We build packaging and pick-and-place machines that hold parts with suction cups and vacuum chucks.
Each machine needs its own dry rotary vane vacuum pump, with motor, to run through the shift without oil near the product.

1. Volume: 10,000 pumps a year.
2. Flow: at least 7 m³/h of free air on a 50 Hz supply, running continuously.
3. Vacuum: adjustable by hand from 200 to 750 mbar below atmosphere. It must hold its setting while cups open and close, and must not creep.
4. Air: clean and dry. No oil in the chamber or the exhaust.
5. Inlet: female G3/8 facing up. A few machines need the hose to come from the front instead.
6. Outlet: normally into the room, but some sites pipe it away through a G3/8 hose. Room air and dust must not run back freely when the pump stops.
7. Mounting: on our existing plate, feet down, with M6 screws on 112 mm across the shaft by 80 mm along it.
8. Space: 280 mm long, 190 mm wide and 200 mm high, at any setting.
9. Mass: 13 kg at most, so that one fitter can lift it.
10. Supply: three-phase, 50 Hz, 400 V at most sites and 230 V at others, with the same pump for both. The cable enters through an M16 × 1.5 gland. An overheated motor must open our contactor circuit.
11. Surroundings: 5 to 40 °C, with dust and splashes. Motor and terminals to IP54.
12. Noise: 65 dB(A) at most at 1 m.
13. Service: a fitter must reach wearing parts and the inlet filter from the front, with the pump bolted down and its top hose connected.

The designer's answer:

**What the pump must do each turn**

1. *Speed.* At 2,800 rpm, 7 m³/h is 42 cm³ a turn before leakage. A dry pump leaks past every gap, so I aim for nearly 60 cm³. A four-pole motor at 1,400 rpm would need twice that. At the same bore, the chamber would grow from 35 to 70 mm and the pump from 250 to 285 mm, over the 280 mm limit. So the motor has two poles.

2. *Power.* I size for 850 mbar, to have reserve above 750. The chamber sweeps 58 cm³ × 2,800 × 60 = 9.7 m³/h, or 0.0027 m³/s. If a cell isn't compressed at all before it opens, the gas takes 85,000 Pa × 0.0027 = 230 W. Five vanes pressed out with about 7 N each, at an assumed friction of 0.2 and 9.7 m/s, add roughly 70 W. A 0.37 kW motor covers this, at 370 / 293 rad/s = 1.26 N·m.

**One shaft for motor and pump**

3. *Overhung rotor.* A separate pump needs a coupling, about 35 mm, and at least one more 11 mm bearing: 296 mm, too long. A bearing in the cover would have to come off at each vane check. So the pump rotor sits on the end of the motor shaft, 34 mm in front of the middle of the front bearing; the bearings are 122 mm apart.

4. *Does it bend too far?* The side load is about 0.085 MPa × 57 × 35 mm = 170 N. With the shaft taken as 15 mm throughout, it sags 170 × 34² × 156 / (3 × 210,000 × 2,485) = 0.02 mm at the rotor's middle, and about 0.03 mm at the cover end. The top gap is 0.04 mm, so bending alone can't close it; bearing play and heat must be tried in a run.

**The chamber and its gaps**

5. *Sizes.* The bore is 66 mm and lies 4.5 mm below the shaft axis. The rotor is 56.92 mm in diameter and 34.9 mm long.

6. *Five vanes.* About 160° of closed bore lies between inlet and outlet round the bottom. With five vanes, two always seal it. With four, there would at times be only one.

7. *Offset slots.* A radial slot could be at most 28.5 − 9.3 = 19 mm deep before it met the keyway. Slots offset 15 mm from the axis take a 28 mm vane. At full reach, 16.4 mm is still held, and the 11.6 mm outside sees 0.085 × 11.6² / 2 / 1.5 = 4 MPa in bending. The vanes are 3 mm carbon graphite, which lubricates itself.

8. *Iron throughout.* Cover, body, drive shield and rotor are cast iron, so they grow alike. An aluminium rotor, 80 K warmer, would grow about 0.027 mm more in radius, which is two thirds of the top gap.

9. *Gaps set at assembly.* The end gaps are 0.06 mm at the cover and 0.04 mm at the shield, because the hot rotor grows toward the cover. A shim picked for each pump sets them. The body is screwed down over a 0.04 mm feeler strip, then two dowels keep its place. The joints are metal to metal, since a gasket would add its thickness to the end gap.

**Air in, air out, and the vacuum setting**

10. *Ports.* The top ports are in the body, so the cover comes off without touching a top hose. Air passes a paper cartridge in the suction pocket. Four plugged G3/8 ports in the cover serve machines piped from the front.

11. *Regulator.* A needle bleed sets a flow, so the vacuum would shift each time a cup opened. A spring-loaded poppet holds the pressure more closely. Its seat works at about 11.9 mm diameter, 111 mm². At 200 mbar the full 2.2 litres a second, at some 120 m/s, need 18 mm² of gap, or 0.5 mm of lift. A 2.7 N/mm spring with 3.5 turns of the knob would first open at 170 mbar and add 1.35 N for that lift, about 120 mbar, so it would miss 200 mbar. The spring therefore has 1.4 N/mm and is compressed 0.6 to 6.6 mm by six turns, which gives 0.8 to 9.2 N, or about 75 to 830 mbar. The inlet filter limits the travel: the poppet clears it by 0.6 mm at full lift. A greased O-ring rubs inside the knob to keep the setting. A stop ring leaves the poppet 1 mm of lift at the highest setting, so the knob can't clamp it shut.

12. *Outlet.* An open silencer would let air run back. Instead, a light cap lifts at about 15 mbar and shuts at standstill; felt under it damps the hiss. To pipe the exhaust away, the fitter plugs the valve's port and uses the outer G3/8 port. That bypasses the cap, so each pump for a piped site is packed with a G3/8 non-return valve for its outlet hose, in brass with an FKM seal, made for 150 °C.

**Motor, feet and cooling**

13. *Frame.* It is a 101 mm length of 6063-T6 extrusion, with fins, feet and terminal pad in one section. The 80 mm hole spacing fits within that length. Three M4 bolts outside the shell pull both end shields onto it.

14. *Electrical.* The winding has 0.56 mm wire, so 1.35 A gives 5.5 A/mm². Six ends on studs allow star for 400 V and delta for 230 V. A bimetal protector on the winding opens at 150 °C. A fan on the tail blows air along the fins to the head.

**How each family is made at 10,000 a year**

- Cover, body, drive shield: sand cast iron, with draft and machining stock. Running faces are ground and the bore is honed.
- Pump rotor: turned bar with slots open at both ends, so that a saw can pass through.
- Rear shield, terminal box: die cast A380 with thin walls and draft. The cage is die cast into the rotor core.
- Stator and rotor cores: stamped laminations.
- Shaft, spacer, regulator metalwork: turned. Shaft seats are ground between centres.
- Cowl, fan, knob, baffle ring, blow-off body and cap: injection moulded.
- Bearing retainer: stamped. Blow-off pin: cold headed.
- Gasket, felts, poppet facing, labels: die cut.
- Vanes: sawn from carbon strip and ground. Springs: coiled from stainless wire.
- Bought: two 6202 bearings, dry-running shaft seal, V-ring, wave washer, shims, key, dowels, plugs, filter, terminal board, gland, protector, screws, and the non-return valve for piped sites.

**Order of assembly**

1. Shrink the wound stator into the frame, up to its step.
2. Fit shaft seal, front bearing and retainer to the drive shield; press in the shaft with its cage rotor; join this to the frame.
3. Add rear bearing, wave washer, rear shield and tie bolts, then V-ring, fan and cowl.
4. Connect the leads and close the terminal box.
5. Slide on the spacer, gauge it, pick the shim, and fit key and pump rotor.
6. Set the body on the feeler strip, tighten it, finish the dowel holes and drive the dowels.
7. Slide in vanes and filter; screw on the cover.
8. Fit plugs, regulator and blow-off valve; run in and test.

**Check against the brief**

1. Volume: the processes suit 10,000 a year. Not costed.
2. Flow: to be tested, also in continuous running once hot. 7 m³/h needs 72% of the 9.7 m³/h swept.
3. Vacuum: 200 mbar is within reach with all cups closed, by estimate. The poppet first opens at 75 mbar. Its 0.5 mm of lift adds 1.4 × 0.5 = 0.7 N, about 63 mbar, and the way in past the knob and through the air holes about 20 mbar, which makes some 160 mbar. The same effects shift a low setting by up to about 85 mbar as cups open and close, so a constant vacuum is missed. The shift must be measured, and the buyer must say whether the cups bear it; less shift needs more knob travel, and so another place for the inlet filter. Reaching 750 mbar and freedom from creep are to be tested.
4. No oil: none is fed in, as the vanes run dry and a shaft seal parts the chamber from the greased front bearing. Whether that seal keeps grease out under vacuum must be tested at the exhaust; if not, the seal must change. The exhaust does carry carbon dust, the price of dry vanes, so clean air is missed. The exhaust pocket needs a fine filter ahead of both outlet ports. Its area and a material for the exhaust's heat have to be worked out, and its back pressure must be tested.
5. Inlet: met, from above and from the front. Beside the knob there is room for a fitting up to 23 mm across corners.
6. Outlet: both connections are met. The cap's closing at standstill is to be tested. A piped outlet bypasses the cap, so there the non-return valve packed with the pump stops the backflow; its closing is to be tested too.
7. Mounting: met, with 7 mm holes on 112 × 80 mm.
8. Space: met so far, at about 250 × 170 × 189.5 mm with the knob fully out. To be checked again with the guard.
9. Mass: about 11.5 kg by estimate, without the guard; to be weighed with it.
10. Supply: met for both voltages and the gland. The protector's contact is wired out for the contactor circuit, but it sits on one spot of the winding. Its opening in time with a lost phase or a stalled rotor is to be tested; if it is too slow, each phase needs its own protector, all in series.
11. Surroundings: to be tested. At 40 °C I estimate 105 °C at the head and 115 °C in the exhaust, so a heat run must confirm the plastics and the gaps. Both can burn a hand at the knob, so a vented guard must cover the head and turn the exhaust aside. Its shape has to be worked out: it must let the fan's air out, keep the exhaust away from the regulator's air holes, and leave room for the knob and for top or front hoses. The heat run must be made with the guard and exhaust filter fitted, and must also show a knob safe to grip. IP54 also needs its test.
12. Noise: to be tested.
13. Service: met for vanes and filter with a top hose; the guard's front must come off on its own with that hose connected, then four screws free the cover. A front hose must come off first. Missed for the shaft seal and bearings, which need the motor opened. Would the buyer accept changing them on the bench, since front access needs a new shaft layout?

Two trade-offs remain. Each pump needs its own shim and feeler setting, which takes time at assembly. The A380 cage conducts worse than pure aluminium, so its bars are large, and I expect about 2,750 rpm at full torque.

The model that follows doesn't yet have the guard, the exhaust filter or the non-return valve for piped sites. All three hold up its release, as do the buyer's answers on the vacuum's shift and on the seal and bearings.

design.py (build123d, millimetres) builds the pieces and their assembly, and ends with product, the parts list, where each made piece names the folder of its shop programs. Its other words: bodies: what moves as one, the first standing still; joins: how the copies of a body hold; joints: a tree, each at 0 in the pose drawn; holds_by: the pair that keeps a setting, or hand, or load; flexible: thin and springy; stops: copies that meet at the end of a range; followers: pushed along until they touch; springs: their two ends; order: each copy with the way it comes from, and how far; show: about six seconds of the product at work; in_place: wound, tied or threaded where it sits; yearly: how many are made in a year; spec: the ratings, loads, sizes and flows of such a product; harnesses: wires and cables with their ends, holds and runs, cut to length. Part 1 of 2:

FILE: design.py
"""Dry rotary vane vacuum pump, 8 m3/h, on its own 0.37 kW two-pole motor with a shaft height of 71."""
import math

from build123d import *


# Pieces on the shaft line are built with z along the shaft, toward the cover, and y up.
# Names that end in _Y are stations along the product, from the cover to the cowl.
SHAFT_H = 71
JOINT_Y, PORT_Y, WALL_Y, FRAME_Y, REAR_Y, COWL_Y, END_Y = 20, 33, 55, 77.5, 178.5, 179.5, 249.5
SHOULDER_Y, LEAD_Y, CORE_Y, REAR_BEARING_Y, FAN_Y = 77, 93.5, 135, 188, 208
PITCH = {3: 0.5, 4: 0.7, 5: 0.8, 6: 1}  # ISO 261 coarse threads
M5_CLEAR, M5_HEAD, M4_CLEAR = 5.5, 9, 4.5
BODY_THREAD, SHIELD_THREAD, EAR_THREAD, BOARD_THREAD, EARTH_THREAD, SHAFT_THREAD = 12, 9.5, 7.5, 5.3, 9, 12  # depths
G38, G38_PITCH, G38_CORE, SPOT_D = 16.662, 1.337, 15, 23  # ISO 228 G3/8 port with its spot face
RING_D, RING_BORE, RING_T = 21, 17, 1.5  # DIN 7603 sealing ring
LOCK_T = 0.9  # DIN 127 B spring washer M4
PLASTIC_GRIP = 0.2  # interference of a moulded hub
BEARING_ID, BEARING_OD, BEARING_W, RACE_D, BALL_D, WAVE_H = 15, 35, 11, 21.4, 6, 1.7  # 6202 and its wave washer
BEARING_SHIFT = 0.07  # half the axial play: wave washer and vacuum both hold the front inner ring toward the cover

# Pumping chamber
BORE_D, ECCENTRIC, TOP_GAP = 66, 4.5, 0.04
FRONT_GAP, REAR_GAP = 0.06, 0.04  # cold, with the bearing's play taken up; the hot rotor grows 0.02 toward the cover
BODY_L = WALL_Y - JOINT_Y
ROTOR_D, ROTOR_L, ROTOR_Y = BORE_D - 2 * (ECCENTRIC + TOP_GAP), BODY_L - FRONT_GAP - REAR_GAP, WALL_Y - REAR_GAP
VANES, VANE_H, VANE_T, VANE_LAND, VANE_BEVEL = 5, 28, 3, 0.6, 2
VANE_SECTION = [(0, -VANE_T / 2), (VANE_H - VANE_BEVEL, -VANE_T / 2), (VANE_H, VANE_T / 2 - VANE_LAND), (VANE_H, VANE_T / 2), (0, VANE_T / 2)]
SLOT_W, SLOT_OFFSET, SLOT_FLOOR = 3.06, 15, -4
STUB_D, RECESS_D, RECESS_DEPTH, WASHER_T = 14, 18, 9.5, 3
KEY_W, KEY_L, KEY_FLOOR, KEYWAY_TOP, KEY_Z = 5, 16, 4, 9.3, 32  # DIN 6885
SEAL_ID, SEAL_OD, SEAL_W = 20, 30, 7  # DIN 3760
SHIM_T = 0.3  # nominal: picked for each pump after gauging from wall to spacer on the closed, preloaded motor
SPACER_BORE, SPACER_L, SPACER_LEAD = BEARING_ID + 0.05, SHOULDER_Y - BEARING_W - ROTOR_Y - SHIM_T, (0.5, 1.5)

# Body
HEAD_R, HEAD_CENTRE, SHOULDER_X, SHOULDER_H, ARCH_H = 58.5, -2.5, 55.5, 57.5, 62
TOP_W, TOP_H, TOP_L, SEAT_H = 103, 68, 27, 65.5
OUTER_X, VALVE_X, PORT_DEPTH = 39.5, 16, 16
NOTCHES, NOTCH_STEP, NOTCH_R, NOTCH_L, RIB_T, RIB_ROUND = 9, 18.5, 46, 23, 5, 1.4
POCKET_X, POCKET_H, POCKET_FLOOR, CYLINDER_R = (7, 51), (8, 54), 12, 38.5
FILTER_D, FILTER_BORE, FILTER_L, FILTER_PLAY, FILTER_SEAT, FILTER_R, FILTER_ANGLE = 25, 12, 22.5, 0.3, 10, 53.5, 131.5
FILTER_SEAL_T, FILTER_SEAL_GAP = 1.5, (BODY_L - FILTER_SEAT - FILTER_L) / 2  # free, and as the cover squeezes it
GUIDE_T, GUIDE_TOP = 4.5, 26  # three ribs hold the filter square
CHANNEL_W, CHANNEL_DEPTH, CHANNEL_R, PASSAGE_FLOOR = 14, 7, 47.5, 3
INLET_ARC, OUTLET_ARC = (31, 128, 80), (35.5, 32, 26)  # radius, start and sweep about the bore
BODY_SCREW_R, BODY_SCREW_SEAT = 40.5, 27
# The body is screwed down on a feeler strip in the top gap; the dowel holes are then finished through body and shield together
DOWEL_D, DOWEL_L, DOWEL_R, DOWEL_DEPTH, DOWEL_SLIP = 5, 20, 43, 8, 5.01  # ISO 2338 m6, fast in the shield

# Cover
COVER_T, CROWN_R, BROW_T = 21, 500, 7
PANEL_R, PANEL_FLOOR = 29, 18.2
GROOVES, GROOVE_TOP, GROOVE_STEP, GROOVE_R = 7, 28, 9.3, 2.4
COVER_SCREW_R, COVER_SCREW_SEAT, PLUG_SEAT = 45, 9.5, 13.2
FRONT_PORTS = [(-44, 17), (-17, 45), (17, 45), (44, 17)]
ARROW = [(-7, -33.5), (-7, -39.5), (7, -36.5)]

# End shields
SHELL_R, DISC_T, BOSS_R, LOBE_R = 58.5, 15.5, 50, 11.5
SHIELD_L = FRAME_Y - WALL_Y
SPIGOT_PLAY, SPIGOT_L, HUB_R, SHAFT_HOLE, SEAL_FLOOR, SEAT_LEAD = 0.04, 3, 28, 20.5, 20, (0.4, 1)
BEARING_FLOOR = FRAME_Y - SHOULDER_Y + BEARING_W - BEARING_SHIFT
RETAINER_Z, RETAINER_T, RETAINER_NIP, RETAINER_SCREW_R, HUB_THREAD = BEARING_FLOOR - BEARING_W, 2, 0.15, 23, 9.5  # clamps the outer ring
HUB_FACE = RETAINER_Z + RETAINER_NIP
LUG_R, LUG_W, LUG_T, LUG_ROUND, LUG_NOSE = 68.5, 17, 11.5, 1.2, 7
TIE_R, TIE_L, TIE_ANGLES, COWL_ANGLES = 63.3, 125, (30, 150, 270), (90, 210, 330)
REAR_L, REAR_HUB, REAR_HOLE, TIE_EAR_W, COWL_EAR_W, EAR_L = 25, 8, 15.6, 11, 7.5, 13
REAR_FLOOR, V_RING_W = REAR_BEARING_Y + BEARING_W + WAVE_H - REAR_Y, FAN_Y - REAR_Y - REAR_L

# Frame
FRAME_L = REAR_Y - FRAME_Y
FINS = [(-73, 68, 2.4), (-62, 68, 2.4), (-40, 68, 2.4), (-31, 63, 2.4), (70, 67.5, 3), (81.5, 64, 2.4), (94, 67.5, 3), (106, 66.5, 2.4)]  # angle, tip radius, thickness
FINS += [(angle, 67.5, 2.4) for angle in (118, 130, 142, 158, 170, 182, 194, 206, 220, 242, 253, 264, 276)]
HOOK_FINS = [[(24, 52), (28.5, 50), (31.5, 54), (34.8, 54.8), (33.6, 58.7), (29.5, 57.5), (27, 55.7)], [(33, 47), (36.5, 44.5), (40.3, 48), (38.5, 51), (36, 50)]]
PLATE_SLOTS = [(-3, 64.3), (20.6, 61.4)]
FOOT = [(33, -45), (41, -55), (41, -68), (69, -68), (69, -64.5), (47.3, -64.5), (47.3, -53.5), (38, -42)]
FOOT_RAILS, RAIL_H, FOOT_T = [(48.5, 52.3), (61.3, 64), (66.7, 69)], 3, 6.5
FOOT_ACROSS, FOOT_ALONG, FOOT_HOLE = 112, 80, 7
PAD_X, PAD_W, PAD_T, PAD_RISE, PAD_WEB = 63, 71, 4.2, 5.5, (-21, 28)
LEAD_HOLE, LEAD_IN, FRONT_BORE = 10, 1, 108  # the stator stops on the narrower front bore

# Stator and cage rotor
STATOR_D, STATOR_BORE, CORE_L, AIR_GAP, SHRINK = 110, 58, 60, 0.3, 0.18  # the frame still grips when hot
SLOTS, STATOR_SLOT, SLOT_MOUTH = 24, [(30, -2.1), (41.5, -3.6), (41.5, 3.6), (30, 2.1)], 2
COIL_R, COIL_L, PROTECTOR_D, PROTECTOR_T, PROTECTOR_ANGLE = 47, 21, 9, 5, 40
BARS, BAR_R, BAR_W, END_RING_R, END_RING_T = 22, (17.3, 25.8), (1.6, 4.1), (11.5, 28.2), 7  # pear-shaped bars between parallel teeth
SKEW = 360 / SLOTS  # of the bars, one stator slot
SHAFT_D, COLLAR_D, STUB_ROOT, STUB_END, FAN_SEAT_D, FAN_FLAT, TAIL_L = 19.6, 22, 21, 47, 12, 5, 16
CENTRE_D = 7, 4  # 60 degree centres at the pump end and the fan end
CORE_D, CORE_BORE = STATOR_BORE - 2 * AIR_GAP, SHAFT_D - 0.04  # shrunk on the shaft
AMPS = 1.35  # in each phase
TAIL_GROOVE_D, TAIL_GROOVE_W = 11.5, 1.1  # DIN 471
CORE_SHOULDER, REAR_SHOULDER, FAN_SHOULDER = (SHOULDER_Y - y for y in (CORE_Y - CORE_L / 2, REAR_BEARING_Y, FAN_Y))
STATOR_STOP = REAR_Y - CORE_Y + CORE_L / 2
SHAFT_STEPS = [(STUB_D - 0.01, STUB_ROOT, STUB_END), (BEARING_ID + 0.01, 0, STUB_ROOT), (SHAFT_D, REAR_SHOULDER, CORE_SHOULDER),
               (BEARING_ID + 0.01, FAN_SHOULDER, REAR_SHOULDER), (FAN_SEAT_D, FAN_SHOULDER - TAIL_L, FAN_SHOULDER)]  # diameter, from, to

# Fan and cowl
FAN_R, FAN_H, FAN_HUB_D, FAN_HUB_L, FAN_T, BLADES = 56, 23, 18, 12, 2, 9
COWL_R, COWL_T, COWL_CORNER, COWL_DRAFT, COWL_SCREW_Y = 69.5, 2, 26, 1, 186
COWL_L = END_Y - COWL_Y
GRILLE_R, GRILLE_STEP, GRILLE_HOLE = 41, 9, 6
COWL_LABEL = (58, 46)  # middle and sweep in degrees
COWL_LABEL_Y, COWL_LABEL_W, LABEL_T = 194.5, 27, 0.2

# Terminal box: x along the motor, y up, z away from the gasket
BOX_Y, BOX_W, BOX_H, BOX_T, BOX_DRAFT, BOX_RIM = 118, 68, 36, 2.2, 1, 3.5
GASKET_T, GASKET_GAP = 1.5, 1.15
BOX_FOOT_D = 6.4  # four bare feet pass the gasket, take the screws' load and earth the box
BOX_SCREW_STEP, BOX_SCREW_SEAT, FIELD_W, FIELD_DEPTH, BOX_LABEL = 60, 33.5, 62, 0.5, (59, 38)
GLAND_D, GLAND_PITCH, GLAND_WALL, GLAND_AT = 16, 1.5, 4.5, (14, 14)  # EN 60423 M16 x 1.5 entry
STUD_STEP, BOARD_X, BOARD_UP, BOARD_T, BOARD_SEAT, LINK_T, EYE_T, EARTH_AT = 12, 5, -9, 10, 3.5, 0.8, 0.8, (5, 18)

# Vacuum regulator: z up from its sealing ring
HEX_AF, HEX_D, HEX_H, BAFFLE_D, BAFFLE_T = 19, 20.5, 5, 22.5, 1.2
KNOB_D, KNOB_TOP_D, KNOB_Z, KNOB_H, KNOB_RIBS = 23, 20, 7.5, 38, 54
KNOB_DISH_D, KNOB_DISH = 18, 0.4
NOSE_L, NECK_D, NECK_TOP, SEAT_D, AIR_HOLE_D, AIR_HOLE_Z = 13.5, 17, 34.5, 11, 5, 10
PILOT_D, PILOT_L = 16.9, 1.2  # centres the sealing ring
BAFFLE_BORE, BAFFLE_GROOVE, BEAD_D, BEAD_Z = 17.1, 1.3, 17.7, (6.6, 7.4)  # the ring slides down the neck and snaps over a ramped bead
BRAKE_D, BRAKE_CORD, BRAKE_Z, BRAKE_GROOVE, BRAKE_SQUEEZE = 15, 1.5, 30, 2, 0.15  # greased O-ring that rubs in the knob and keeps the setting
ADJUST_D, ADJUST_PITCH, ADJUST_DEPTH, TRAVEL, POPPET_LIFT = 12, 1, 11.5, 6, 7  # at full lift the poppet just clears the inlet filter
WEB_Z, WEB_HOLE, SHANK_D, SHANK_Z, STOP_WIRE = (20, 21.5), 8.2, 8, 12, 0.8  # a DIN 7993 ring on the sleeve's shank stops under the web
SLEEVE_Z, SLEEVE_FLOOR, SLEEVE_TOP, SLEEVE_D, SLEEVE_BORE = 24, 25.5, 41.5, 17, 8.5
STEM_D, STEM_HOLE, STEM_M, STEM_THREAD, POPPET_D, POPPET_T = 4, 4.1, 3, 6, 14, 6
FACING_D, FACING_T, POPPET_RIM = 13, 1, 0.75  # the rim meets the seat before the rubber is crushed
SPRING_D, SPRING_WIRE, SPRING_L, CUP_D, CUP_FLANGE, CUP_T, CUP_SEAT, CUP_SLOT = 8, 0.7, 14.5, 6, 8.3, 2.5, 35, 1
NOSE_RELIEF, SLEEVE_RELIEF, STEM_RELIEF = (14.6, 2.15), (10.6, 2), (2.3, 1.3)  # diameter and width
POPPET_Z, STOP_RING_Z = -NOSE_L - FACING_T, WEB_Z[0] - TRAVEL - STOP_WIRE / 2
CUP_FOOT, CUP_TOP = SLEEVE_FLOOR + POPPET_LIFT, SLEEVE_FLOOR + SPRING_L + CUP_T
STEM_FOOT, STEM_TOP = POPPET_Z - STEM_THREAD, CUP_SEAT + STEM_THREAD

# Blow-off valve: z up from its spot face
BARREL_D, BARREL_H, CROWN_AF, CROWN_D, CROWN_H = 21, 15, 25, 28, 20.8
FELT_D, FELT_T, FELT_GAP, CAP_D, CAP_T = 27.5, 2.5, 2.6, 29, 2.5
RUBBER_T, BLOW_SHOULDER = 2, 1.7  # its rubber ring, free and hand tight
BLOW_NOSE, BLOW_BORE, BLOW_ROOM, BLOW_SEAT, CROWN_BORE, SKIRT_D, SKIRT_T = 9, 10.6, 15.6, 17.5, 21.4, 18, 1.4
SPIDER_Z, SPIDER_T, SPIDER_HUB, SPOKE_T, POST_D, POST_L = 4, 8, 5.6, 1.4, 6, 9
PIN_D, PIN_PLAY, PIN_GRIP, PIN_STOP_D, PIN_HEAD_D, PIN_HEAD_T = 3, 0.2, 0.03, 3.8, 5.5, 1
LIFT, BLOW_SPRING_D, BLOW_WIRE, BLOW_SPRING_L = 4, 4.8, 0.3, 12
CAP_Z, PIN_HEAD_Z = CROWN_H + FELT_GAP, SPIDER_Z - BLOW_SPRING_L
PIN_PROFILE = [(0, PIN_HEAD_Z - PIN_HEAD_T), (PIN_HEAD_D / 2, PIN_HEAD_Z - PIN_HEAD_T), (PIN_HEAD_D / 2, PIN_HEAD_Z), (PIN_STOP_D / 2, PIN_HEAD_Z),
               (PIN_STOP_D / 2, SPIDER_Z - LIFT), (PIN_D / 2, SPIDER_Z - LIFT), (PIN_D / 2, CAP_Z - 0.6), (PIN_D / 2 - 0.3, CAP_Z), (0, CAP_Z)]

UP, DOWN = (Align.CENTER, Align.CENTER, Align.MIN), (Align.CENTER, Align.CENTER, Align.MAX)
OUTWARD = (Align.MIN, Align.CENTER)


def on_circle(radius, angle, centre=(0, 0)):
    return centre[0] + radius * math.cos(math.radians(angle)), centre[1] + radius * math.sin(math.radians(angle))


def slope(angle):
    return math.tan(math.radians(angle))


COWL_LABEL_R = COWL_R - (COWL_LABEL_Y - COWL_Y) * slope(COWL_DRAFT)
BORE_AT = (0, -ECCENTRIC)
FILTER_AT, CHANNEL_END = (on_circle(r, FILTER_ANGLE, BORE_AT) for r in (FILTER_R, CHANNEL_R))
TOP_PORTS = [(x, PORT_Y - WALL_Y) for x in (-OUTER_X, -VALVE_X, VALVE_X, OUTER_X)]
COVER_SCREWS = [on_circle(COVER_SCREW_R, a) for a in range(0, 360, 90)]
BODY_SCREWS = [on_circle(BODY_SCREW_R, a, BORE_AT) for a in (90, 270 - 2.5 * NOTCH_STEP, 270 + 2.5 * NOTCH_STEP)]
DOWELS = [on_circle(DOWEL_R, 270 + side * NOTCHES / 2 * NOTCH_STEP, BORE_AT) for side in (-1, 1)]
RETAINER_SCREWS = [on_circle(RETAINER_SCREW_R, a) for a in TIE_ANGLES]
TIE_BOLTS = [on_circle(TIE_R, a) for a in TIE_ANGLES]
CORNERS = [(-1, -1), (1, -1), (1, 1), (-1, 1)]
FOOT_HOLES = [(i * FOOT_ACROSS / 2, j * FOOT_ALONG / 2) for i, j in CORNERS]
BOX_SCREWS = [(i * BOX_SCREW_STEP / 2, j * BOX_SCREW_STEP / 2) for i, j in CORNERS]
LEAD_AT = (LEAD_Y - BOX_Y, -PAD_RISE)
BOARD_SCREWS = [(BOARD_X + i * STUD_STEP, BOARD_UP) for i in (-1, 1)]
STUDS = {name: (BOARD_X + (i - 1.5) * STUD_STEP, BOARD_UP + side * STUD_STEP / 2)
         for side, row in ((1, ("U1", "V1", "W1", "T1")), (-1, ("W2", "U2", "V2", "T2"))) for i, name in enumerate(row)}
LINKS = [("U2", "V2"), ("W2", "U2"), ("W2", "U2")]  # IEC 60034-8 star, from the board up; for delta they join U1-W2, V1-U2 and W1-V2
VANE_ANGLES = [360 / VANES * i for i in range(VANES)]
PORT_FACE = Plane((0, SEAT_H, 0), (1, 0, 0), (0, 1, 0))
HUB_END = Plane((0, 0, HUB_FACE), (-1, 0, 0), (0, 0, -1))
PAD_FACE = Plane((PAD_X, PAD_RISE, REAR_Y - BOX_Y), (0, 0, -1), (1, 0, 0))
SOLE = Plane((0, RAIL_H - SHAFT_H, FRAME_L / 2), (1, 0, 0), (0, -1, 0))
GLAND_FACE = Plane((BOX_W / 2 - GLAND_AT[1] * slope(BOX_DRAFT), *GLAND_AT), (0, 1, 0), (1, 0, slope(BOX_DRAFT)))


def cowl_seats(depth, station):
    """The planes of the three cowl screws, depth under the cowl's outside, for the piece at that station."""
    radius = COWL_R - depth - (COWL_SCREW_Y - COWL_Y) * slope(COWL_DRAFT)
    return [Plane((*on_circle(radius, a), station - COWL_SCREW_Y), (0, 0, 1), (*on_circle(1, a), 0)) for a in COWL_ANGLES]


# Features: each acts on the part that is being built.
def turn(*profile, mode=Mode.ADD):
    """Revolves (radius, z) points about z; a third number rounds that corner."""
    with BuildSketch(Plane.XZ) as half:
        Polygon(*[p[:2] for p in profile], align=None)
        for r, z, corner in (p for p in profile if len(p) == 3):
            fillet(half.vertices().sort_by_distance((r, z, 0))[0], corner)
    revolve(half.sketch.faces(), Axis.Z, mode=mode)


def drill(places, d, top, depth, face=Plane.XY):
    with Locations(*[face.location * Pos(x, y, top) for x, y in places]):
        Cylinder(d / 2, depth, align=DOWN, mode=Mode.SUBTRACT)


def tap(places, d, top, depth, face=Plane.XY):
    """Blind tapped holes, drilled two pitches deeper than the thread."""
    drill(places, d, top, depth, face)
    drill(places, d - PITCH[d], top, depth + 2 * PITCH[d], face)


def bored_seat(d, mouth, floor):
    """The (radius, z) points of a seat for a bearing or seal, with its lead-in."""
    return [(d / 2 + SEAT_LEAD[0], mouth), (d / 2, mouth + math.copysign(SEAT_LEAD[1], floor - mouth)), (d / 2, floor)]


def hexagon(across, z, height, mode=Mode.ADD, taper=0):
    with BuildSketch(Plane.XY.offset(z)) as flats:
        RegularPolygon(across / 2, 6, major_radius=False)
    extrude(flats.sketch, height, taper=taper, mode=mode)


def make_ring(outside, bore, height, z=0):
    with BuildPart() as ring:
        turn((bore / 2, z), (outside / 2, z), (outside / 2, z + height), (bore / 2, z + height))
    return ring.part


# Pump head
def head_outline():
    with BuildSketch() as outline:
        with BuildLine():
            CenterArc((0, HEAD_CENTRE), HEAD_R, 180, 180)
            for side in (-1, 1):
                TangentArc((side * HEAD_R, HEAD_CENTRE), (side * SHOULDER_X, SHOULDER_H), tangent=(0, 1))
            ThreePointArc((-SHOULDER_X, SHOULDER_H), (0, ARCH_H), (SHOULDER_X, SHOULDER_H))
        make_face()
        fillet(outline.vertices().group_by(Axis.Y)[-1], 5)
    return outline.sketch


def port_block(length, draft):
    """The flat-topped block that carries the top ports, rising from the joint face."""
    with BuildPart() as block:
        with BuildSketch(), Locations((0, TOP_H)):
            RectangleRounded(TOP_W, 24, 3.5, align=(Align.CENTER, Align.MAX))
        extrude(amount=length, taper=draft)
        fillet(block.edges().group_by(Axis.Z)[-1], 2)
    return block.part


def make_cover(machined=True):
    with BuildPart() as panel:  # the sunk, ribbed middle
        with BuildSketch(Plane.YZ) as floor:
            with Locations((0, COVER_T)):
                Rectangle(2 * TOP_H, COVER_T)
            with Locations((0, PANEL_FLOOR - CROWN_R)):
                Circle(CROWN_R, mode=Mode.SUBTRACT)
            heights = [GROOVE_TOP - i * GROOVE_STEP for i in range(GROOVES)]
            with Locations(*[(y, PANEL_FLOOR + 0.6 - y * y / 2 / CROWN_R) for y in heights]):
                Circle(GROOVE_R)
            fillet(floor.vertices().filter_by_position(Axis.X, -HEAD_R, HEAD_R), 1.5)
        extrude(amount=HEAD_R, both=True)
        with BuildSketch(Plane.XY.offset(COVER_T + 1)), Locations((0, HEAD_CENTRE + TOP_H)):
            SlotCenterToCenter(2 * TOP_H, 2 * PANEL_R + 2, rotation=90)
        extrude(amount=-10, taper=20, mode=Mode.INTERSECT)
    with BuildPart() as cover:
        extrude(head_outline(), COVER_T + 1, taper=1.5)
        with Locations((0, 0, COVER_T - CROWN_R)):
            Sphere(CROWN_R, rotation=(90, 0, 0), mode=Mode.INTERSECT)
        fillet(cover.faces().filter_by(GeomType.SPHERE).edges(), 3)
        add(port_block(BROW_T, 3))
        fillet(cover.edges(Select.NEW).filter_by(lambda e: e.center().Z > 0.5), 1.5)
        add(panel.part, mode=Mode.SUBTRACT)
        crown = cover.faces().filter_by(GeomType.SPHERE).edges()
        fillet(cover.edges(Select.NEW).filter_by(lambda e: e in crown), 1.5)
        with BuildSketch(Plane.XY.offset(COVER_T - 2)) as arrow:  # sense of rotation
            Polygon(*ARROW, align=None)
            fillet(arrow.vertices(), 0.5)
        extrude(amount=1.4, taper=10)
        if machined:
            drill(FRONT_PORTS, SPOT_D, COVER_T, COVER_T - PLUG_SEAT)
            drill(FRONT_PORTS, G38, COVER_T, COVER_T)
            drill(COVER_SCREWS, M5_HEAD, COVER_T, COVER_T - COVER_SCREW_SEAT)
            drill(COVER_SCREWS, M5_CLEAR, COVER_T, COVER_T)
    return cover.part


def rib_gap():
    """The room between two cooling ribs, on the x axis and open to the rear."""
    half = [(r, r * slope(NOTCH_STEP / 2) - RIB_T / 2) for r in (NOTCH_R, HEAD_R + 8)]
    with BuildPart() as gap:
        with BuildSketch(Plane.XY.offset(NOTCH_L)) as shape:
            Polygon(*[(x, -y) for x, y in half], *half[::-1], align=None)
            fillet(shape.vertices(), 3)
        extrude(amount=-NOTCH_L - 1, taper=-1.5)
        fillet(gap.edges().group_by(Axis.Z)[-1], 2)
    return gap.part


def filter_guides():
    """Ribs from the side wall, the cylinder and the roof between two ports, as cast."""
    tip, between = FILTER_D / 2 - 1.5, -(OUTER_X + VALVE_X) / 2
    tips = [(on_circle(tip, a, FILTER_AT), a) for a in (180, 180 + FILTER_ANGLE)] + [((between, FILTER_AT[1] + tip / 2), 90)]
    with BuildPart() as guides:
        with BuildSketch(Plane.XY.offset(GUIDE_TOP)), Locations(*[Pos(*p) * Rot(0, 0, a) for p, a in tips]):
            RectangleRounded(FILTER_D, GUIDE_T, 1, align=OUTWARD)
        extrude(amount=FILTER_SEAT - GUIDE_TOP, taper=-1.5)
    return guides.part


def air_pockets(stock=0):
    """Suction on the left, exhaust on the right."""
    with BuildPart() as pocket:
        with BuildSketch(Plane.XY.offset(BODY_L + stock)) as mouth:
            with Locations((POCKET_X[0], POCKET_H[0])):
                Rectangle(POCKET_X[1] - POCKET_X[0], POCKET_H[1] - POCKET_H[0], align=Align.MIN)
            with Locations(BORE_AT):
                Circle(CYLINDER_R, mode=Mode.SUBTRACT)
            fillet(mouth.vertices(), 4)
        extrude(amount=POCKET_FLOOR - BODY_L - stock, taper=2)
        fillet(pocket.edges().group_by(Axis.Z)[0], 2)
        mirror(about=Plane.YZ)
        add(filter_guides(), mode=Mode.SUBTRACT)
    return pocket.part


def body_outside(stock=0):
    joint, gap = Plane.XY.offset(BODY_L + stock), rib_gap()
    with BuildPart() as body:
        extrude(joint * head_outline(), -BODY_L - stock, taper=1.3)
        fillet(body.edges().group_by(Axis.Z)[0], 1.5)
        with Locations(joint):
            add(port_block(TOP_L + stock, 1.1), rotation=(0, 180, 0))
        fillet(body.edges(Select.NEW).filter_by(lambda e: e.center().Z < BODY_L - 0.5), 1.5)
        first = 270 - (NOTCHES - 1) / 2 * NOTCH_STEP
        with Locations(BORE_AT):
            with PolarLocations(0, NOTCHES, first, NOTCHES * NOTCH_STEP):
                add(gap, mode=Mode.SUBTRACT)
            fillet(body.edges(Select.NEW), RIB_ROUND)
            with PolarLocations(5, 2, first - NOTCH_STEP, (NOTCHES + 1) * NOTCH_STEP, endpoint=True):
                add(gap, mode=Mode.SUBTRACT)  # shallower beside the cover screws
            fillet(body.edges(Select.NEW), RIB_ROUND)
    return body.part


def make_body():
    with BuildPart() as body:
        add(body_outside())
        add(air_pockets(), mode=Mode.SUBTRACT)
        drill([BORE_AT], BORE_D, BODY_L, BODY_L)
        drill([FILTER_AT], FILTER_D + FILTER_PLAY, BODY_L, BODY_L - FILTER_SEAT)
        drill([FILTER_AT], FILTER_BORE, BODY_L, BODY_L - PASSAGE_FLOOR)
        with BuildSketch():  # inlet: from inside the filter to the growing cells
            SlotArc(arc_about_bore(*INLET_ARC), CHANNEL_W)
            with Locations(on_circle((CHANNEL_R + INLET_ARC[0]) / 2, FILTER_ANGLE, BORE_AT)):
                SlotCenterToCenter(CHANNEL_R - INLET_ARC[0], CHANNEL_W, rotation=FILTER_ANGLE)
        extrude(amount=CHANNEL_DEPTH, dir=(0, 0, 1), mode=Mode.SUBTRACT)
        with BuildSketch(Plane.XY.offset(BODY_L)):  # outlet: from the shrinking cells to the exhaust pocket
            SlotArc(arc_about_bore(*OUTLET_ARC), CHANNEL_W)
        extrude(amount=CHANNEL_DEPTH, dir=(0, 0, -1), mode=Mode.SUBTRACT)
        drill(BODY_SCREWS, M5_HEAD, BODY_L, BODY_L - BODY_SCREW_SEAT)
        drill(BODY_SCREWS, M5_CLEAR, BODY_L, BODY_L)
        drill(DOWELS, DOWEL_SLIP, BODY_L, BODY_L)
        tap(COVER_SCREWS, 5, BODY_L, BODY_THREAD)
        drill(TOP_PORTS, SPOT_D, PORT_DEPTH, PORT_DEPTH, PORT_FACE)
        drill(TOP_PORTS, G38, 0, PORT_DEPTH, PORT_FACE)
    return body.part


def arc_about_bore(radius, start, sweep):
    return Wire([Edge.make_circle(radius, Plane((*BORE_AT, 0)), start, start + sweep)])


def make_pump_rotor():
    with BuildPart() as rotor:
        with BuildSketch():
            Circle(ROTOR_D / 2)
            Circle(STUB_D / 2, mode=Mode.SUBTRACT)
            Rectangle(KEYWAY_TOP, KEY_W, align=OUTWARD, mode=Mode.SUBTRACT)
            with PolarLocations(0, VANES), Locations((SLOT_FLOOR, -SLOT_OFFSET)):  # the slots lean forward
                Rectangle(ROTOR_D / 2 - SLOT_FLOOR, SLOT_W, align=OUTWARD, mode=Mode.SUBTRACT)
        extrude(amount=ROTOR_L)
        drill([(0, 0)], RECESS_D, ROTOR_L, RECESS_DEPTH)
    return rotor.part


def make_vane():
    with BuildPart() as vane:
        with BuildSketch():
            Polygon(*VANE_SECTION, align=None)
        extrude(amount=ROTOR_L)
    return vane.part


def vane_foot(angle):
    """Where a vane's foot stands in its slot when its tip touches the bore."""
    along, across = on_circle(ECCENTRIC, 270 - angle)
    return along + math.sqrt((BORE_D / 2) ** 2 - (VANE_SECTION[2][1] - SLOT_OFFSET - across) ** 2) - VANE_H


def make_spacer():
    """Clamps the inner ring, and is the hardened track of the shaft seal."""
    with BuildPart() as spacer:
        turn((SPACER_BORE / 2, 0), (SEAL_ID / 2 - SPACER_LEAD[0], 0), (SEAL_ID / 2, SPACER_LEAD[1]), (SEAL_ID / 2, SPACER_L), (SPACER_BORE / 2, SPACER_L))
    return spacer.part


def make_filter_seal():
    return make_ring(FILTER_D - 1, FILTER_BORE, FILTER_SEAL_T)


# Motor
def hub_profile():
    return [(HUB_R + 1, HUB_FACE), *bored_seat(BEARING_OD, HUB_FACE, BEARING_FLOOR), *bored_seat(SEAL_OD, BEARING_FLOOR, SEAL_FLOOR)]


def make_drive_shield(machined=True):
    back, cast_hub, spigot = -SPIGOT_L - 2, HUB_FACE - 2, (FRONT_BORE - SPIGOT_PLAY) / 2
    with BuildPart() as lugs:
        with BuildSketch(Plane.XY.offset(LUG_T)) as outline:
            with PolarLocations(LUG_R, 3, TIE_ANGLES[0]):
                Rectangle(LUG_W, LUG_W, align=(Align.MAX, Align.CENTER))
            fillet(outline.vertices().sort_by(Axis.Y)[2:], 1.5)
            fillet(outline.vertices().group_by(Axis.Y)[0], LUG_NOSE)  # the lug over the base is round-nosed
        extrude(amount=back - LUG_T, taper=1.5)
        fillet(lugs.edges().group_by(Axis.Z)[-1], LUG_ROUND)
    with BuildPart() as shield:
        turn((0, back), (SHELL_R - 0.1, back), (SHELL_R + 0.3, LUG_T - LUG_ROUND), (SHELL_R + 0.1, DISC_T, 1), (0, DISC_T))
        for centre, radius in (((0, 0), BOSS_R), (CHANNEL_END, LOBE_R)):  # back wall of the chamber and of its inlet channel
            with BuildSketch(Plane.XY.offset(SHIELD_L)), Locations(centre):
                Circle(radius)
            extrude(amount=DISC_T - SHIELD_L, taper=-1.5)
        fillet(shield.faces().filter_by(Plane.XY).sort_by(Axis.Z)[1].inner_wires()[0].edges(), 1.2)
        add(lugs.part)
        turn((0, back), (50, back), (49, 8, 3), (HUB_R + 0.5, 8, 3), (HUB_R, cast_hub), (0, cast_hub), mode=Mode.SUBTRACT)
        if machined:
            turn((0, back), (2 * SHELL_R, back), (2 * SHELL_R, 0), (spigot, 0), (spigot, 0.5 - SPIGOT_L), (spigot - 0.5, -SPIGOT_L), (0, -SPIGOT_L), mode=Mode.SUBTRACT)
            turn((0, back), (HUB_R + 1, back), *hub_profile(), (0, SEAL_FLOOR), mode=Mode.SUBTRACT)
            drill([(0, 0)], SHAFT_HOLE, SHIELD_L, SHIELD_L)
            tap(BODY_SCREWS, 5, SHIELD_L, SHIELD_THREAD)
            tap(RETAINER_SCREWS, 4, 0, HUB_THREAD, HUB_END)
            drill(DOWELS, DOWEL_D, SHIELD_L, DOWEL_DEPTH + 0.5)
            drill(DOWELS, DOWEL_D - 0.2, SHIELD_L, DOWEL_DEPTH + 2)
            drill(TIE_BOLTS, 4, LUG_T, LUG_T)
    return shield.part


def make_bearing_retainer():
    with BuildPart() as retainer:
        add(make_ring(2 * HUB_R + 1, SEAL_OD, RETAINER_T))
        drill(RETAINER_SCREWS, M4_CLEAR, RETAINER_T, RETAINER_T)
    return retainer.part


def frame_section(bore):
    with BuildSketch() as foot:
        Polygon(*FOOT, align=None)
        for corner, radius in ((1, 3), (2, 7.4), (4, 1.5), (5, 3), (6, 3)):
            fillet(foot.vertices().sort_by_distance((*FOOT[corner], 0))[0], radius)
        for x0, x1 in FOOT_RAILS:
            with Locations((x0, -SHAFT_H)):
                Rectangle(x1 - x0, RAIL_H, align=Align.MIN)
        mirror(about=Plane.YZ)
    with BuildSketch() as hooks:
        for outline in HOOK_FINS:
            Polygon(*outline, align=None)
        fillet(hooks.vertices(), 0.6)
    with BuildSketch() as section:
        Circle(SHELL_R)
        add([foot.sketch, hooks.sketch])
        for angle, tip, thickness in FINS:
            with Locations(on_circle(tip / 2, angle)):
                SlotOverall(tip, thickness, rotation=angle)
        with Locations(*PLATE_SLOTS):
            Circle(0.8, mode=Mode.SUBTRACT)
        with Locations((PAD_X - PAD_T, PAD_RISE)):
            RectangleRounded(PAD_T, PAD_W, 0.6, align=OUTWARD)
        with Locations((0, PAD_WEB[0])):
            Rectangle(PAD_X - 1, PAD_WEB[1] - PAD_WEB[0], align=Align.MIN)
        Circle(bore / 2, mode=Mode.SUBTRACT)
    return section.sketch


def make_frame():
    with BuildPart() as frame:
        extrude(frame_section(FRONT_BORE), FRAME_L, dir=(0, 0, 1))
        drill([(0, 0)], STATOR_D, STATOR_STOP, STATOR_STOP)
        for end, lead in ((0, LEAD_IN), (-1, LEAD_IN / 2)):
            chamfer(frame.faces().sort_by(Axis.Z)[end].inner_wires()[0].edges(), lead)
        drill(FOOT_HOLES, FOOT_HOLE, 0, FOOT_T, SOLE)
        drill(BOX_SCREWS, 4, 0, PAD_T + 1.5, PAD_FACE)
        drill([LEAD_AT], LEAD_HOLE, 0, 12, PAD_FACE)
        tap(BOARD_SCREWS, 3, 0, BOARD_THREAD, PAD_FACE)
        tap([EARTH_AT], 4, 0, EARTH_THREAD, PAD_FACE)
    return frame.part


def make_rear_shield(stock=0):
    """With stock, the die casting before its spigot, face and bearing seat are turned."""
    spigot, seat = (STATOR_D - SPIGOT_PLAY) / 2 + stock, BEARING_OD / 2 - stock
    ear = COWL_R - COWL_T - 0.02
    with BuildPart() as shield:
        with BuildSketch(Plane.XY.offset(-EAR_L)):
            for angles, width in ((TIE_ANGLES, TIE_EAR_W), (COWL_ANGLES, COWL_EAR_W)):
                with PolarLocations(SHELL_R - 5, 3, angles[0]):
                    Rectangle(20, width, align=OUTWARD)
        extrude(amount=EAR_L + stock, taper=-1.5)
        turn((0, 1), (ear + slope(COWL_DRAFT), 1), (ear - EAR_L * slope(COWL_DRAFT), -EAR_L), (0, -EAR_L), mode=Mode.INTERSECT)
        turn((REAR_HOLE / 2 - stock, -REAR_L), (54, -REAR_L, 6), (55, -3, 1), (SHELL_R - 0.2, -3), (SHELL_R, stock), (spigot + stock / 3, stock),
             (spigot, SPIGOT_L - 0.5), (spigot - 0.5, SPIGOT_L), (52.2, SPIGOT_L), (51, 3 - REAR_L, 3), (21.6, 3 - REAR_L, 1.5), (21, -REAR_HUB), (seat, -REAR_HUB),
             (seat - 1.4 * stock, stock - REAR_FLOOR), (REAR_HOLE / 2 - stock / 2, stock - REAR_FLOOR))
        if stock:
            with BuildSketch(Plane.XY.offset(-EAR_L)), Locations(*TIE_BOLTS):  # cored for the drill
                Circle((M4_CLEAR - stock) / 2)
            extrude(amount=EAR_L + stock, taper=1.5, mode=Mode.SUBTRACT)
        else:
            turn((0, -REAR_HUB), *bored_seat(BEARING_OD, -REAR_HUB, -REAR_FLOOR), (0, -REAR_FLOOR), mode=Mode.SUBTRACT)
            drill(TIE_BOLTS, M4_CLEAR, 0, EAR_L)
            for face in cowl_seats(COWL_T, REAR_Y):
                tap([(0, 0)], 4, 0, EAR_THREAD, face)
    return shield.part


def stator_slots():
    with BuildSketch() as slot:
        Polygon(*STATOR_SLOT, align=None)
        fillet(slot.vertices(), 1.5)
    with BuildSketch() as slots, PolarLocations(0, SLOTS):
        add(slot.sketch)
    return slots.sketch


def make_stator_core(stock=0):
    with BuildPart() as core:
        with BuildSketch():
            Circle((STATOR_D + SHRINK) / 2 + stock)
            Circle(STATOR_BORE / 2, mode=Mode.SUBTRACT)
            add(stator_slots(), mode=Mode.SUBTRACT)
            with PolarLocations(STATOR_BORE / 2, SLOTS):
                Rectangle(4, SLOT_MOUTH, mode=Mode.SUBTRACT)
        extrude(amount=CORE_L / 2, both=True)
    return core.part


def make_winding():
    """Three phases with their slot liners and laced end turns."""
    inside, z0, z1 = STATOR_BORE / 2 + 0.6, CORE_L / 2 + 2, CORE_L / 2 + COIL_L
    with BuildPart() as winding:
        turn((inside, z0), (COIL_R, z0, 3), (COIL_R, z1, 6), (inside + 2, z1, 6))
        mirror(about=Plane.XY)
        extrude(stator_slots(), z0, both=True)
    return winding.part


def cage_bars():
    with BuildSketch(Plane.XY.offset(-CORE_L / 2)) as section:
        with BuildLine():
            foot = CenterArc((BAR_R[0], 0), BAR_W[0] / 2, 90, 180)
            head = CenterArc((BAR_R[1], 0), BAR_W[1] / 2, -90, 180)
            Line(foot @ 1, head @ 0)
            Line(head @ 1, foot @ 0)
        make_face()
    with BuildPart() as bars, PolarLocations(0, BARS):
        add(Solid.extrude_linear_with_rotation(section.sketch.face(), (0, 0, -CORE_L / 2), (0, 0, CORE_L), SKEW))
    return bars.part


def make_rotor_core(stock=0):
    with BuildPart() as core:
        add(make_ring(CORE_D + 2 * stock, CORE_BORE - 2 * stock, CORE_L, -CORE_L / 2))
        add(cage_bars(), mode=Mode.SUBTRACT)
    return core.part


def make_cage():
    (inside, outside), z = END_RING_R, CORE_L / 2
    with BuildPart() as cage:
        turn((inside, z), (outside, z), (outside - 0.5, z + END_RING_T, 1), (inside + 0.5, z + END_RING_T, 1))
        mirror(about=Plane.XY)
        add(cage_bars())
    return cage.part


def make_shaft():
    with BuildPart() as shaft:
        turn((0, CORE_SHOULDER), (COLLAR_D / 2 - 0.5, CORE_SHOULDER), (COLLAR_D / 2, CORE_SHOULDER + 0.5), (COLLAR_D / 2, -1), (COLLAR_D / 2 - 1, 0), (0, 0))
        for d, z0, z1 in SHAFT_STEPS:
            low, high = 0.5 * (z0 < 0), 0.5 * (z1 >= 0)  # lead-in chamfers
            turn(*dict.fromkeys([(0, z0), (d / 2 - low, z0), (d / 2, z0 + low), (d / 2, z1 - high), (d / 2 - high, z1), (0, z1)]))
        add(make_ring(SHAFT_D, TAIL_GROOVE_D, -TAIL_GROOVE_W, FAN_SHOULDER - FAN_HUB_L), mode=Mode.SUBTRACT)
        with BuildSketch(Plane.YZ.offset(KEY_FLOOR)), Locations((0, KEY_Z)):
            SlotOverall(KEY_L, KEY_W, rotation=90)
        extrude(amount=KEY_W, mode=Mode.SUBTRACT)
        with Locations((FAN_FLAT, 0, FAN_SHOULDER)):
            Box(FAN_SEAT_D, FAN_SEAT_D, TAIL_L, align=(Align.MIN, Align.CENTER, Align.MAX), mode=Mode.SUBTRACT)
        tap([(0, 0)], 6, STUB_END, SHAFT_THREAD)
        for d, z, way in zip(CENTRE_D, (STUB_END, FAN_SHOULDER - TAIL_L), (-1, 1)):
            turn((0, z), (d / 2, z), (0, z + way * d / 2 / slope(30)), mode=Mode.SUBTRACT)
    return shaft.part


def make_fan():
    with BuildPart() as fan:
        Cylinder(FAN_R, FAN_T, align=DOWN)
        with BuildSketch():
            Circle(FAN_HUB_D / 2)
        extrude(amount=-FAN_HUB_L, taper=1)
        with BuildSketch(), PolarLocations(FAN_HUB_D, BLADES):
            Rectangle(FAN_R - FAN_HUB_D - 0.5, FAN_T, align=OUTWARD)
        extrude(amount=-FAN_H, taper=0.75)
        with BuildSketch(), PolarLocations(FAN_HUB_D / 2 - 1, BLADES):  # ribs tie the blades to the hub
            Rectangle(FAN_HUB_D / 2 + 2, FAN_T, align=OUTWARD)
        extrude(amount=1 - FAN_HUB_L, taper=0.75)
        with BuildSketch():
            Circle((FAN_SEAT_D - PLASTIC_GRIP) / 2)
            with Locations((FAN_FLAT, 0)):
                Rectangle(FAN_SEAT_D, FAN_SEAT_D, align=OUTWARD, mode=Mode.SUBTRACT)
        extrude(amount=-FAN_HUB_L, mode=Mode.SUBTRACT)
    return fan.part


def cowl_profile(inset):
    return [(0, inset - COWL_L), (COWL_R - inset - COWL_L * slope(COWL_DRAFT), inset - COWL_L, COWL_CORNER - inset), (COWL_R - inset, 0)]


def make_cowl(drilled=True):
    grille = [p for p in GridLocations(GRILLE_STEP, GRILLE_STEP, 9, 9) if 0 < p.position.length < GRILLE_R]
    with BuildPart() as cowl:
        turn(*cowl_profile(0), *cowl_profile(COWL_T)[::-1])
        with BuildSketch(Plane.XY.offset(-COWL_L)), Locations(*grille):
            Rectangle(GRILLE_HOLE, GRILLE_HOLE)
        extrude(amount=2 * COWL_T, taper=3, mode=Mode.SUBTRACT)
        for face in cowl_seats(0, COWL_Y) if drilled else []:
            drill([(0, 0)], M4_CLEAR, 1, 2 * COWL_T, face)
    return cowl.part


def make_cowl_label():
    with BuildPart() as label:
        with BuildSketch(Plane.XZ), Locations((COWL_LABEL_R, 0)):
            Rectangle(LABEL_T, COWL_LABEL_W, align=OUTWARD)
        revolve(axis=Axis.Z, revolution_arc=COWL_LABEL[1])
    return label.part


def box_room(wall, column=5.1):
    """The box's inside, between its four screw columns."""
    with BuildSketch() as room:
        Rectangle(BOX_W - 2 * wall, BOX_W - 2 * wall)
        with GridLocations(BOX_W, BOX_W, 2, 2):
            RectangleRounded(2 * (wall + column), 2 * (wall + column), 3.3, mode=Mode.SUBTRACT)
    return room.sketch


def make_terminal_box(drilled=True):
    with BuildPart() as box:
        with BuildSketch():
            RectangleRounded(BOX_W, BOX_W, 4)
        extrude(amount=BOX_H, taper=BOX_DRAFT)
        fillet(box.edges().group_by(Axis.Z)[-1], 1.5)
        with BuildSketch():
            RectangleRounded(BOX_W + 1, BOX_W + 1, 4.5)
        extrude(amount=BOX_RIM, taper=2)
        with BuildSketch(Plane.XY.offset(BOX_SCREW_SEAT)), GridLocations(BOX_W, BOX_W, 2, 2):
            RectangleRounded(17, 17, 4.5)
        extrude(amount=BOX_RIM, taper=-3, mode=Mode.SUBTRACT)
        with BuildSketch(Plane.XY.offset(BOX_H)):  # sunk field for the label
            Rectangle(FIELD_W, FIELD_W - 15)
            Rectangle(FIELD_W - 15, FIELD_W)
        extrude(amount=-FIELD_DEPTH, mode=Mode.SUBTRACT)
        with BuildSketch():
            add(box_room(BOX_T))
            with Locations((BOX_W / 2 - GLAND_WALL, GLAND_AT[0] - 11)):  # thicker for the gland's thread
                Rectangle(BOX_W, BOX_W, align=Align.MIN, mode=Mode.SUBTRACT)
        extrude(amount=BOX_H - FIELD_DEPTH - BOX_T - 0.8, taper=1.6, mode=Mode.SUBTRACT)
        fillet(box.edges(Select.LAST).group_by(Axis.Z)[-1], 0.8)
        with BuildSketch(), Locations(*BOX_SCREWS):
            Circle(BOX_FOOT_D / 2)
        extrude(amount=-GASKET_GAP, taper=3)
        if drilled:
            drill(BOX_SCREWS, M4_CLEAR, BOX_H, BOX_H + GASKET_GAP)
            drill([(0, 0)], GLAND_D, 0, 2 * GLAND_WALL, GLAND_FACE)
    return box.part


def make_box_gasket():
    with BuildPart() as gasket:
        with BuildSketch():
            RectangleRounded(PAD_W - 0.4, PAD_W - 0.4, 5)
            add(box_room(3, column=7), mode=Mode.SUBTRACT)
        extrude(amount=GASKET_T)
        drill(BOX_SCREWS, BOX_FOOT_D + 0.1, GASKET_T, GASKET_T)
    return gasket.part


def make_box_label():
    with BuildPart() as label:
        with BuildSketch():
            RectangleRounded(*BOX_LABEL, 2)
        extrude(amount=LABEL_T)
    return label.part


# Vacuum regulator
def neck_profile():
    return [(NECK_D / 2 - 0.5, NECK_TOP), (NECK_D / 2, NECK_TOP - 1), (NECK_D / 2, BEAD_Z[1]), (BEAD_D / 2, BEAD_Z[0]), (BEAD_D / 2, HEX_H),
            (HEX_D / 2 - 1, HEX_H), (HEX_D / 2, HEX_H - 0.6)]

def make_regulator_body():
    with BuildPart() as body:
        turn((0, NECK_TOP), *neck_profile(), (HEX_D / 2, 0), (PILOT_D / 2, 0), (PILOT_D / 2, -PILOT_L), (G38 / 2, -PILOT_L),
             (G38 / 2, 1 - NOSE_L), (G38 / 2 - 1, -NOSE_L), (0, -NOSE_L))
        hexagon(HEX_AF, -NOSE_L, NOSE_L + NECK_TOP, Mode.INTERSECT)
        for d, width, z in ((BRAKE_D, BRAKE_GROOVE, BRAKE_Z), (NECK_D, BAFFLE_GROOVE, HEX_H), (*NOSE_RELIEF, -PILOT_L - NOSE_RELIEF[1])):
            add(make_ring(HEX_D, d, width, z), mode=Mode.SUBTRACT)
        for d, top, floor in ((ADJUST_D, NECK_TOP, NECK_TOP - ADJUST_DEPTH), (SEAT_D, NECK_TOP, WEB_Z[1]), (WEB_HOLE, *WEB_Z[::-1]), (SEAT_D, WEB_Z[0], -NOSE_L)):
            drill([(0, 0)], d, top, top - floor)
        for face in (Plane.XZ, Plane.YZ):
            drill([(0, AIR_HOLE_Z)], AIR_HOLE_D, NECK_D, 2 * NECK_D, face)
    return body.part


def sleeve_profile():
    return [(SHANK_D / 2 - 0.5, SHANK_Z), (SHANK_D / 2, SHANK_Z + 0.7), (SHANK_D / 2, SLEEVE_Z), (ADJUST_D / 2 - 0.7, SLEEVE_Z),
            (ADJUST_D / 2, SLEEVE_Z + 0.7), (ADJUST_D / 2, NECK_TOP), (SLEEVE_D / 2, NECK_TOP)]


def make_sleeve():
    """Carries the knob and the foot of the spring: screwing it out raises the vacuum."""
    with BuildPart() as sleeve:
        turn((0, SHANK_Z), *sleeve_profile(), (SLEEVE_D / 2, SLEEVE_TOP - 0.5), (SLEEVE_D / 2 - 0.5, SLEEVE_TOP), (0, SLEEVE_TOP))
        add(make_ring(SLEEVE_D, *SLEEVE_RELIEF, NECK_TOP - SLEEVE_RELIEF[1]), mode=Mode.SUBTRACT)
        with Locations((0, 0, STOP_RING_Z)):
            Torus(SHANK_D / 2 + 0.1, STOP_WIRE / 2 + 0.1, mode=Mode.SUBTRACT)
        drill([(0, 0)], SLEEVE_BORE, SLEEVE_TOP, SLEEVE_TOP - SLEEVE_FLOOR)
        drill([(0, 0)], STEM_HOLE, SLEEVE_TOP, SLEEVE_TOP)
    return sleeve.part


def make_knob():
    top, grip = KNOB_Z + KNOB_H, (SLEEVE_D - PLASTIC_GRIP) / 2  # pressed on the sleeve's knurl
    brake, ceiling = BRAKE_D / 2 + BRAKE_CORD - BRAKE_SQUEEZE, top - KNOB_DISH - 1.8
    with BuildPart() as knob:
        for d, z in ((KNOB_D, KNOB_Z), (KNOB_D - 0.6, top - 5), (KNOB_D - 1.4, top - 2), (KNOB_TOP_D, top)):
            with BuildSketch(Plane.XY.offset(z)):
                Polygon(*[on_circle(d / 2 * (1 - 0.035 * (i % 2)), 180 / KNOB_RIBS * i) for i in range(2 * KNOB_RIBS)], align=None)
        loft(ruled=True)
        turn((0, KNOB_Z), (brake + 1.1, KNOB_Z), (brake + 0.8, AIR_HOLE_Z + 2), (brake + 0.05, BRAKE_Z - TRAVEL - 1.5), (brake - 0.04, NECK_TOP - 0.5),
             (grip + 0.04, NECK_TOP + 0.5), (grip - 0.04, SLEEVE_TOP), (grip - 1, SLEEVE_TOP), (grip - 1.3, ceiling, 1), (0, ceiling), mode=Mode.SUBTRACT)
        drill([(0, 0)], KNOB_DISH_D, top, KNOB_DISH)
    return knob.part


def make_baffle_ring():
    return make_ring(BAFFLE_D, BAFFLE_BORE, BAFFLE_T, HEX_H)


def make_stem():
    """Poppet and spring cup are screwed home on its shoulders, which fixes the preload."""
    with BuildPart() as stem:
        turn((0, STEM_FOOT), (STEM_M / 2, STEM_FOOT), (STEM_M / 2, STEM_TOP), (0, STEM_TOP))
        chamfer(stem.edges().filter_by(GeomType.CIRCLE), 0.4)
        turn((0, POPPET_Z), (STEM_D / 2, POPPET_Z), (STEM_D / 2, CUP_SEAT), (0, CUP_SEAT))
        for z in (POPPET_Z - STEM_RELIEF[1], CUP_SEAT):
            add(make_ring(STEM_D, *STEM_RELIEF, z), mode=Mode.SUBTRACT)
    return stem.part


def make_poppet():
    with BuildPart() as poppet:
        add(make_ring(POPPET_D, STEM_M, POPPET_T + POPPET_RIM))
        drill([(0, 0)], FACING_D, POPPET_T + POPPET_RIM, POPPET_RIM)
    return poppet.part


def make_poppet_facing():
    return make_ring(FACING_D - 0.2, STEM_D + 2, FACING_T)


def make_spring_cup():
    """Slotted for a screwdriver; its spigot guides the spring and ends the poppet's lift."""
    flange = CUP_TOP - CUP_T
    with BuildPart() as cup:
        turn((STEM_HOLE / 2, CUP_FOOT), (CUP_D / 2, CUP_FOOT), (CUP_D / 2, flange), (CUP_FLANGE / 2, flange), (CUP_FLANGE / 2, CUP_TOP),
             (STEM_M / 2, CUP_TOP), (STEM_M / 2, CUP_SEAT), (STEM_HOLE / 2, CUP_SEAT))
        with Locations((0, 0, CUP_TOP)):
            Box(2 * CUP_FLANGE, CUP_SLOT, CUP_SLOT, align=DOWN, mode=Mode.SUBTRACT)
    return cup.part


def make_regulator_spring():
    return make_ring(SPRING_D, SPRING_D - 2 * SPRING_WIRE, SPRING_L)


# Blow-off valve
def make_blow_off_body():
    with BuildPart() as body:
        turn((0, BARREL_H), (CROWN_D / 2, BARREL_H), (CROWN_D / 2 - 0.1, CROWN_H), (0, CROWN_H))
        hexagon(CROWN_AF, BARREL_H, CROWN_H, Mode.INTERSECT, taper=1)
        turn((0, -BLOW_NOSE), (G38 / 2 - 0.8, -BLOW_NOSE), (G38 / 2, 0.8 - BLOW_NOSE), (G38 / 2, BLOW_SHOULDER), (BARREL_D / 2 - 0.2, BLOW_SHOULDER),
             (BARREL_D / 2, BARREL_H), (0, BARREL_H))
        turn((0, -BLOW_NOSE), (BLOW_BORE / 2 + 0.15, -BLOW_NOSE), (BLOW_BORE / 2, SPIDER_Z), (BLOW_ROOM / 2 - 0.15, SPIDER_Z, 0.8), (BLOW_ROOM / 2, BLOW_SEAT),
             (CROWN_BORE / 2 - 0.1, BLOW_SEAT, 0.5), (CROWN_BORE / 2, CROWN_H), (0, CROWN_H), mode=Mode.SUBTRACT)
        with BuildSketch(Plane.XY.offset(SPIDER_Z)):  # three spokes carry the guide of the cap's pin
            Circle(SPIDER_HUB / 2)
            with PolarLocations(0, 3):
                Rectangle(BLOW_ROOM / 2 + 1, SPOKE_T, align=OUTWARD)
        extrude(amount=SPIDER_T, taper=0.75)
        drill([(0, 0)], PIN_D + PIN_PLAY, SPIDER_Z + SPIDER_T, SPIDER_T)
    return body.part


def make_blow_off_cap():
    """The valve plate: its skirt shuts on the seat, and the exhaust lifts it together with the felt."""
    bore, inside = (PIN_D - PIN_GRIP) / 2, SKIRT_D / 2 - SKIRT_T
    with BuildPart() as cap:
        turn((0, CAP_Z), (bore, CAP_Z), (bore, CAP_Z - POST_L), (POST_D / 2, CAP_Z - POST_L), (POST_D / 2 + 0.1, CAP_Z, 0.5),
             (inside - 0.1, CAP_Z, 0.5), (inside, BLOW_SEAT), (SKIRT_D / 2 - 0.1, BLOW_SEAT), (SKIRT_D / 2, CAP_Z), (CAP_D / 2, CAP_Z),
             (CAP_D / 2 - 0.05, CAP_Z + CAP_T, 0.3), (0, CAP_Z + CAP_T))
    return cap.part
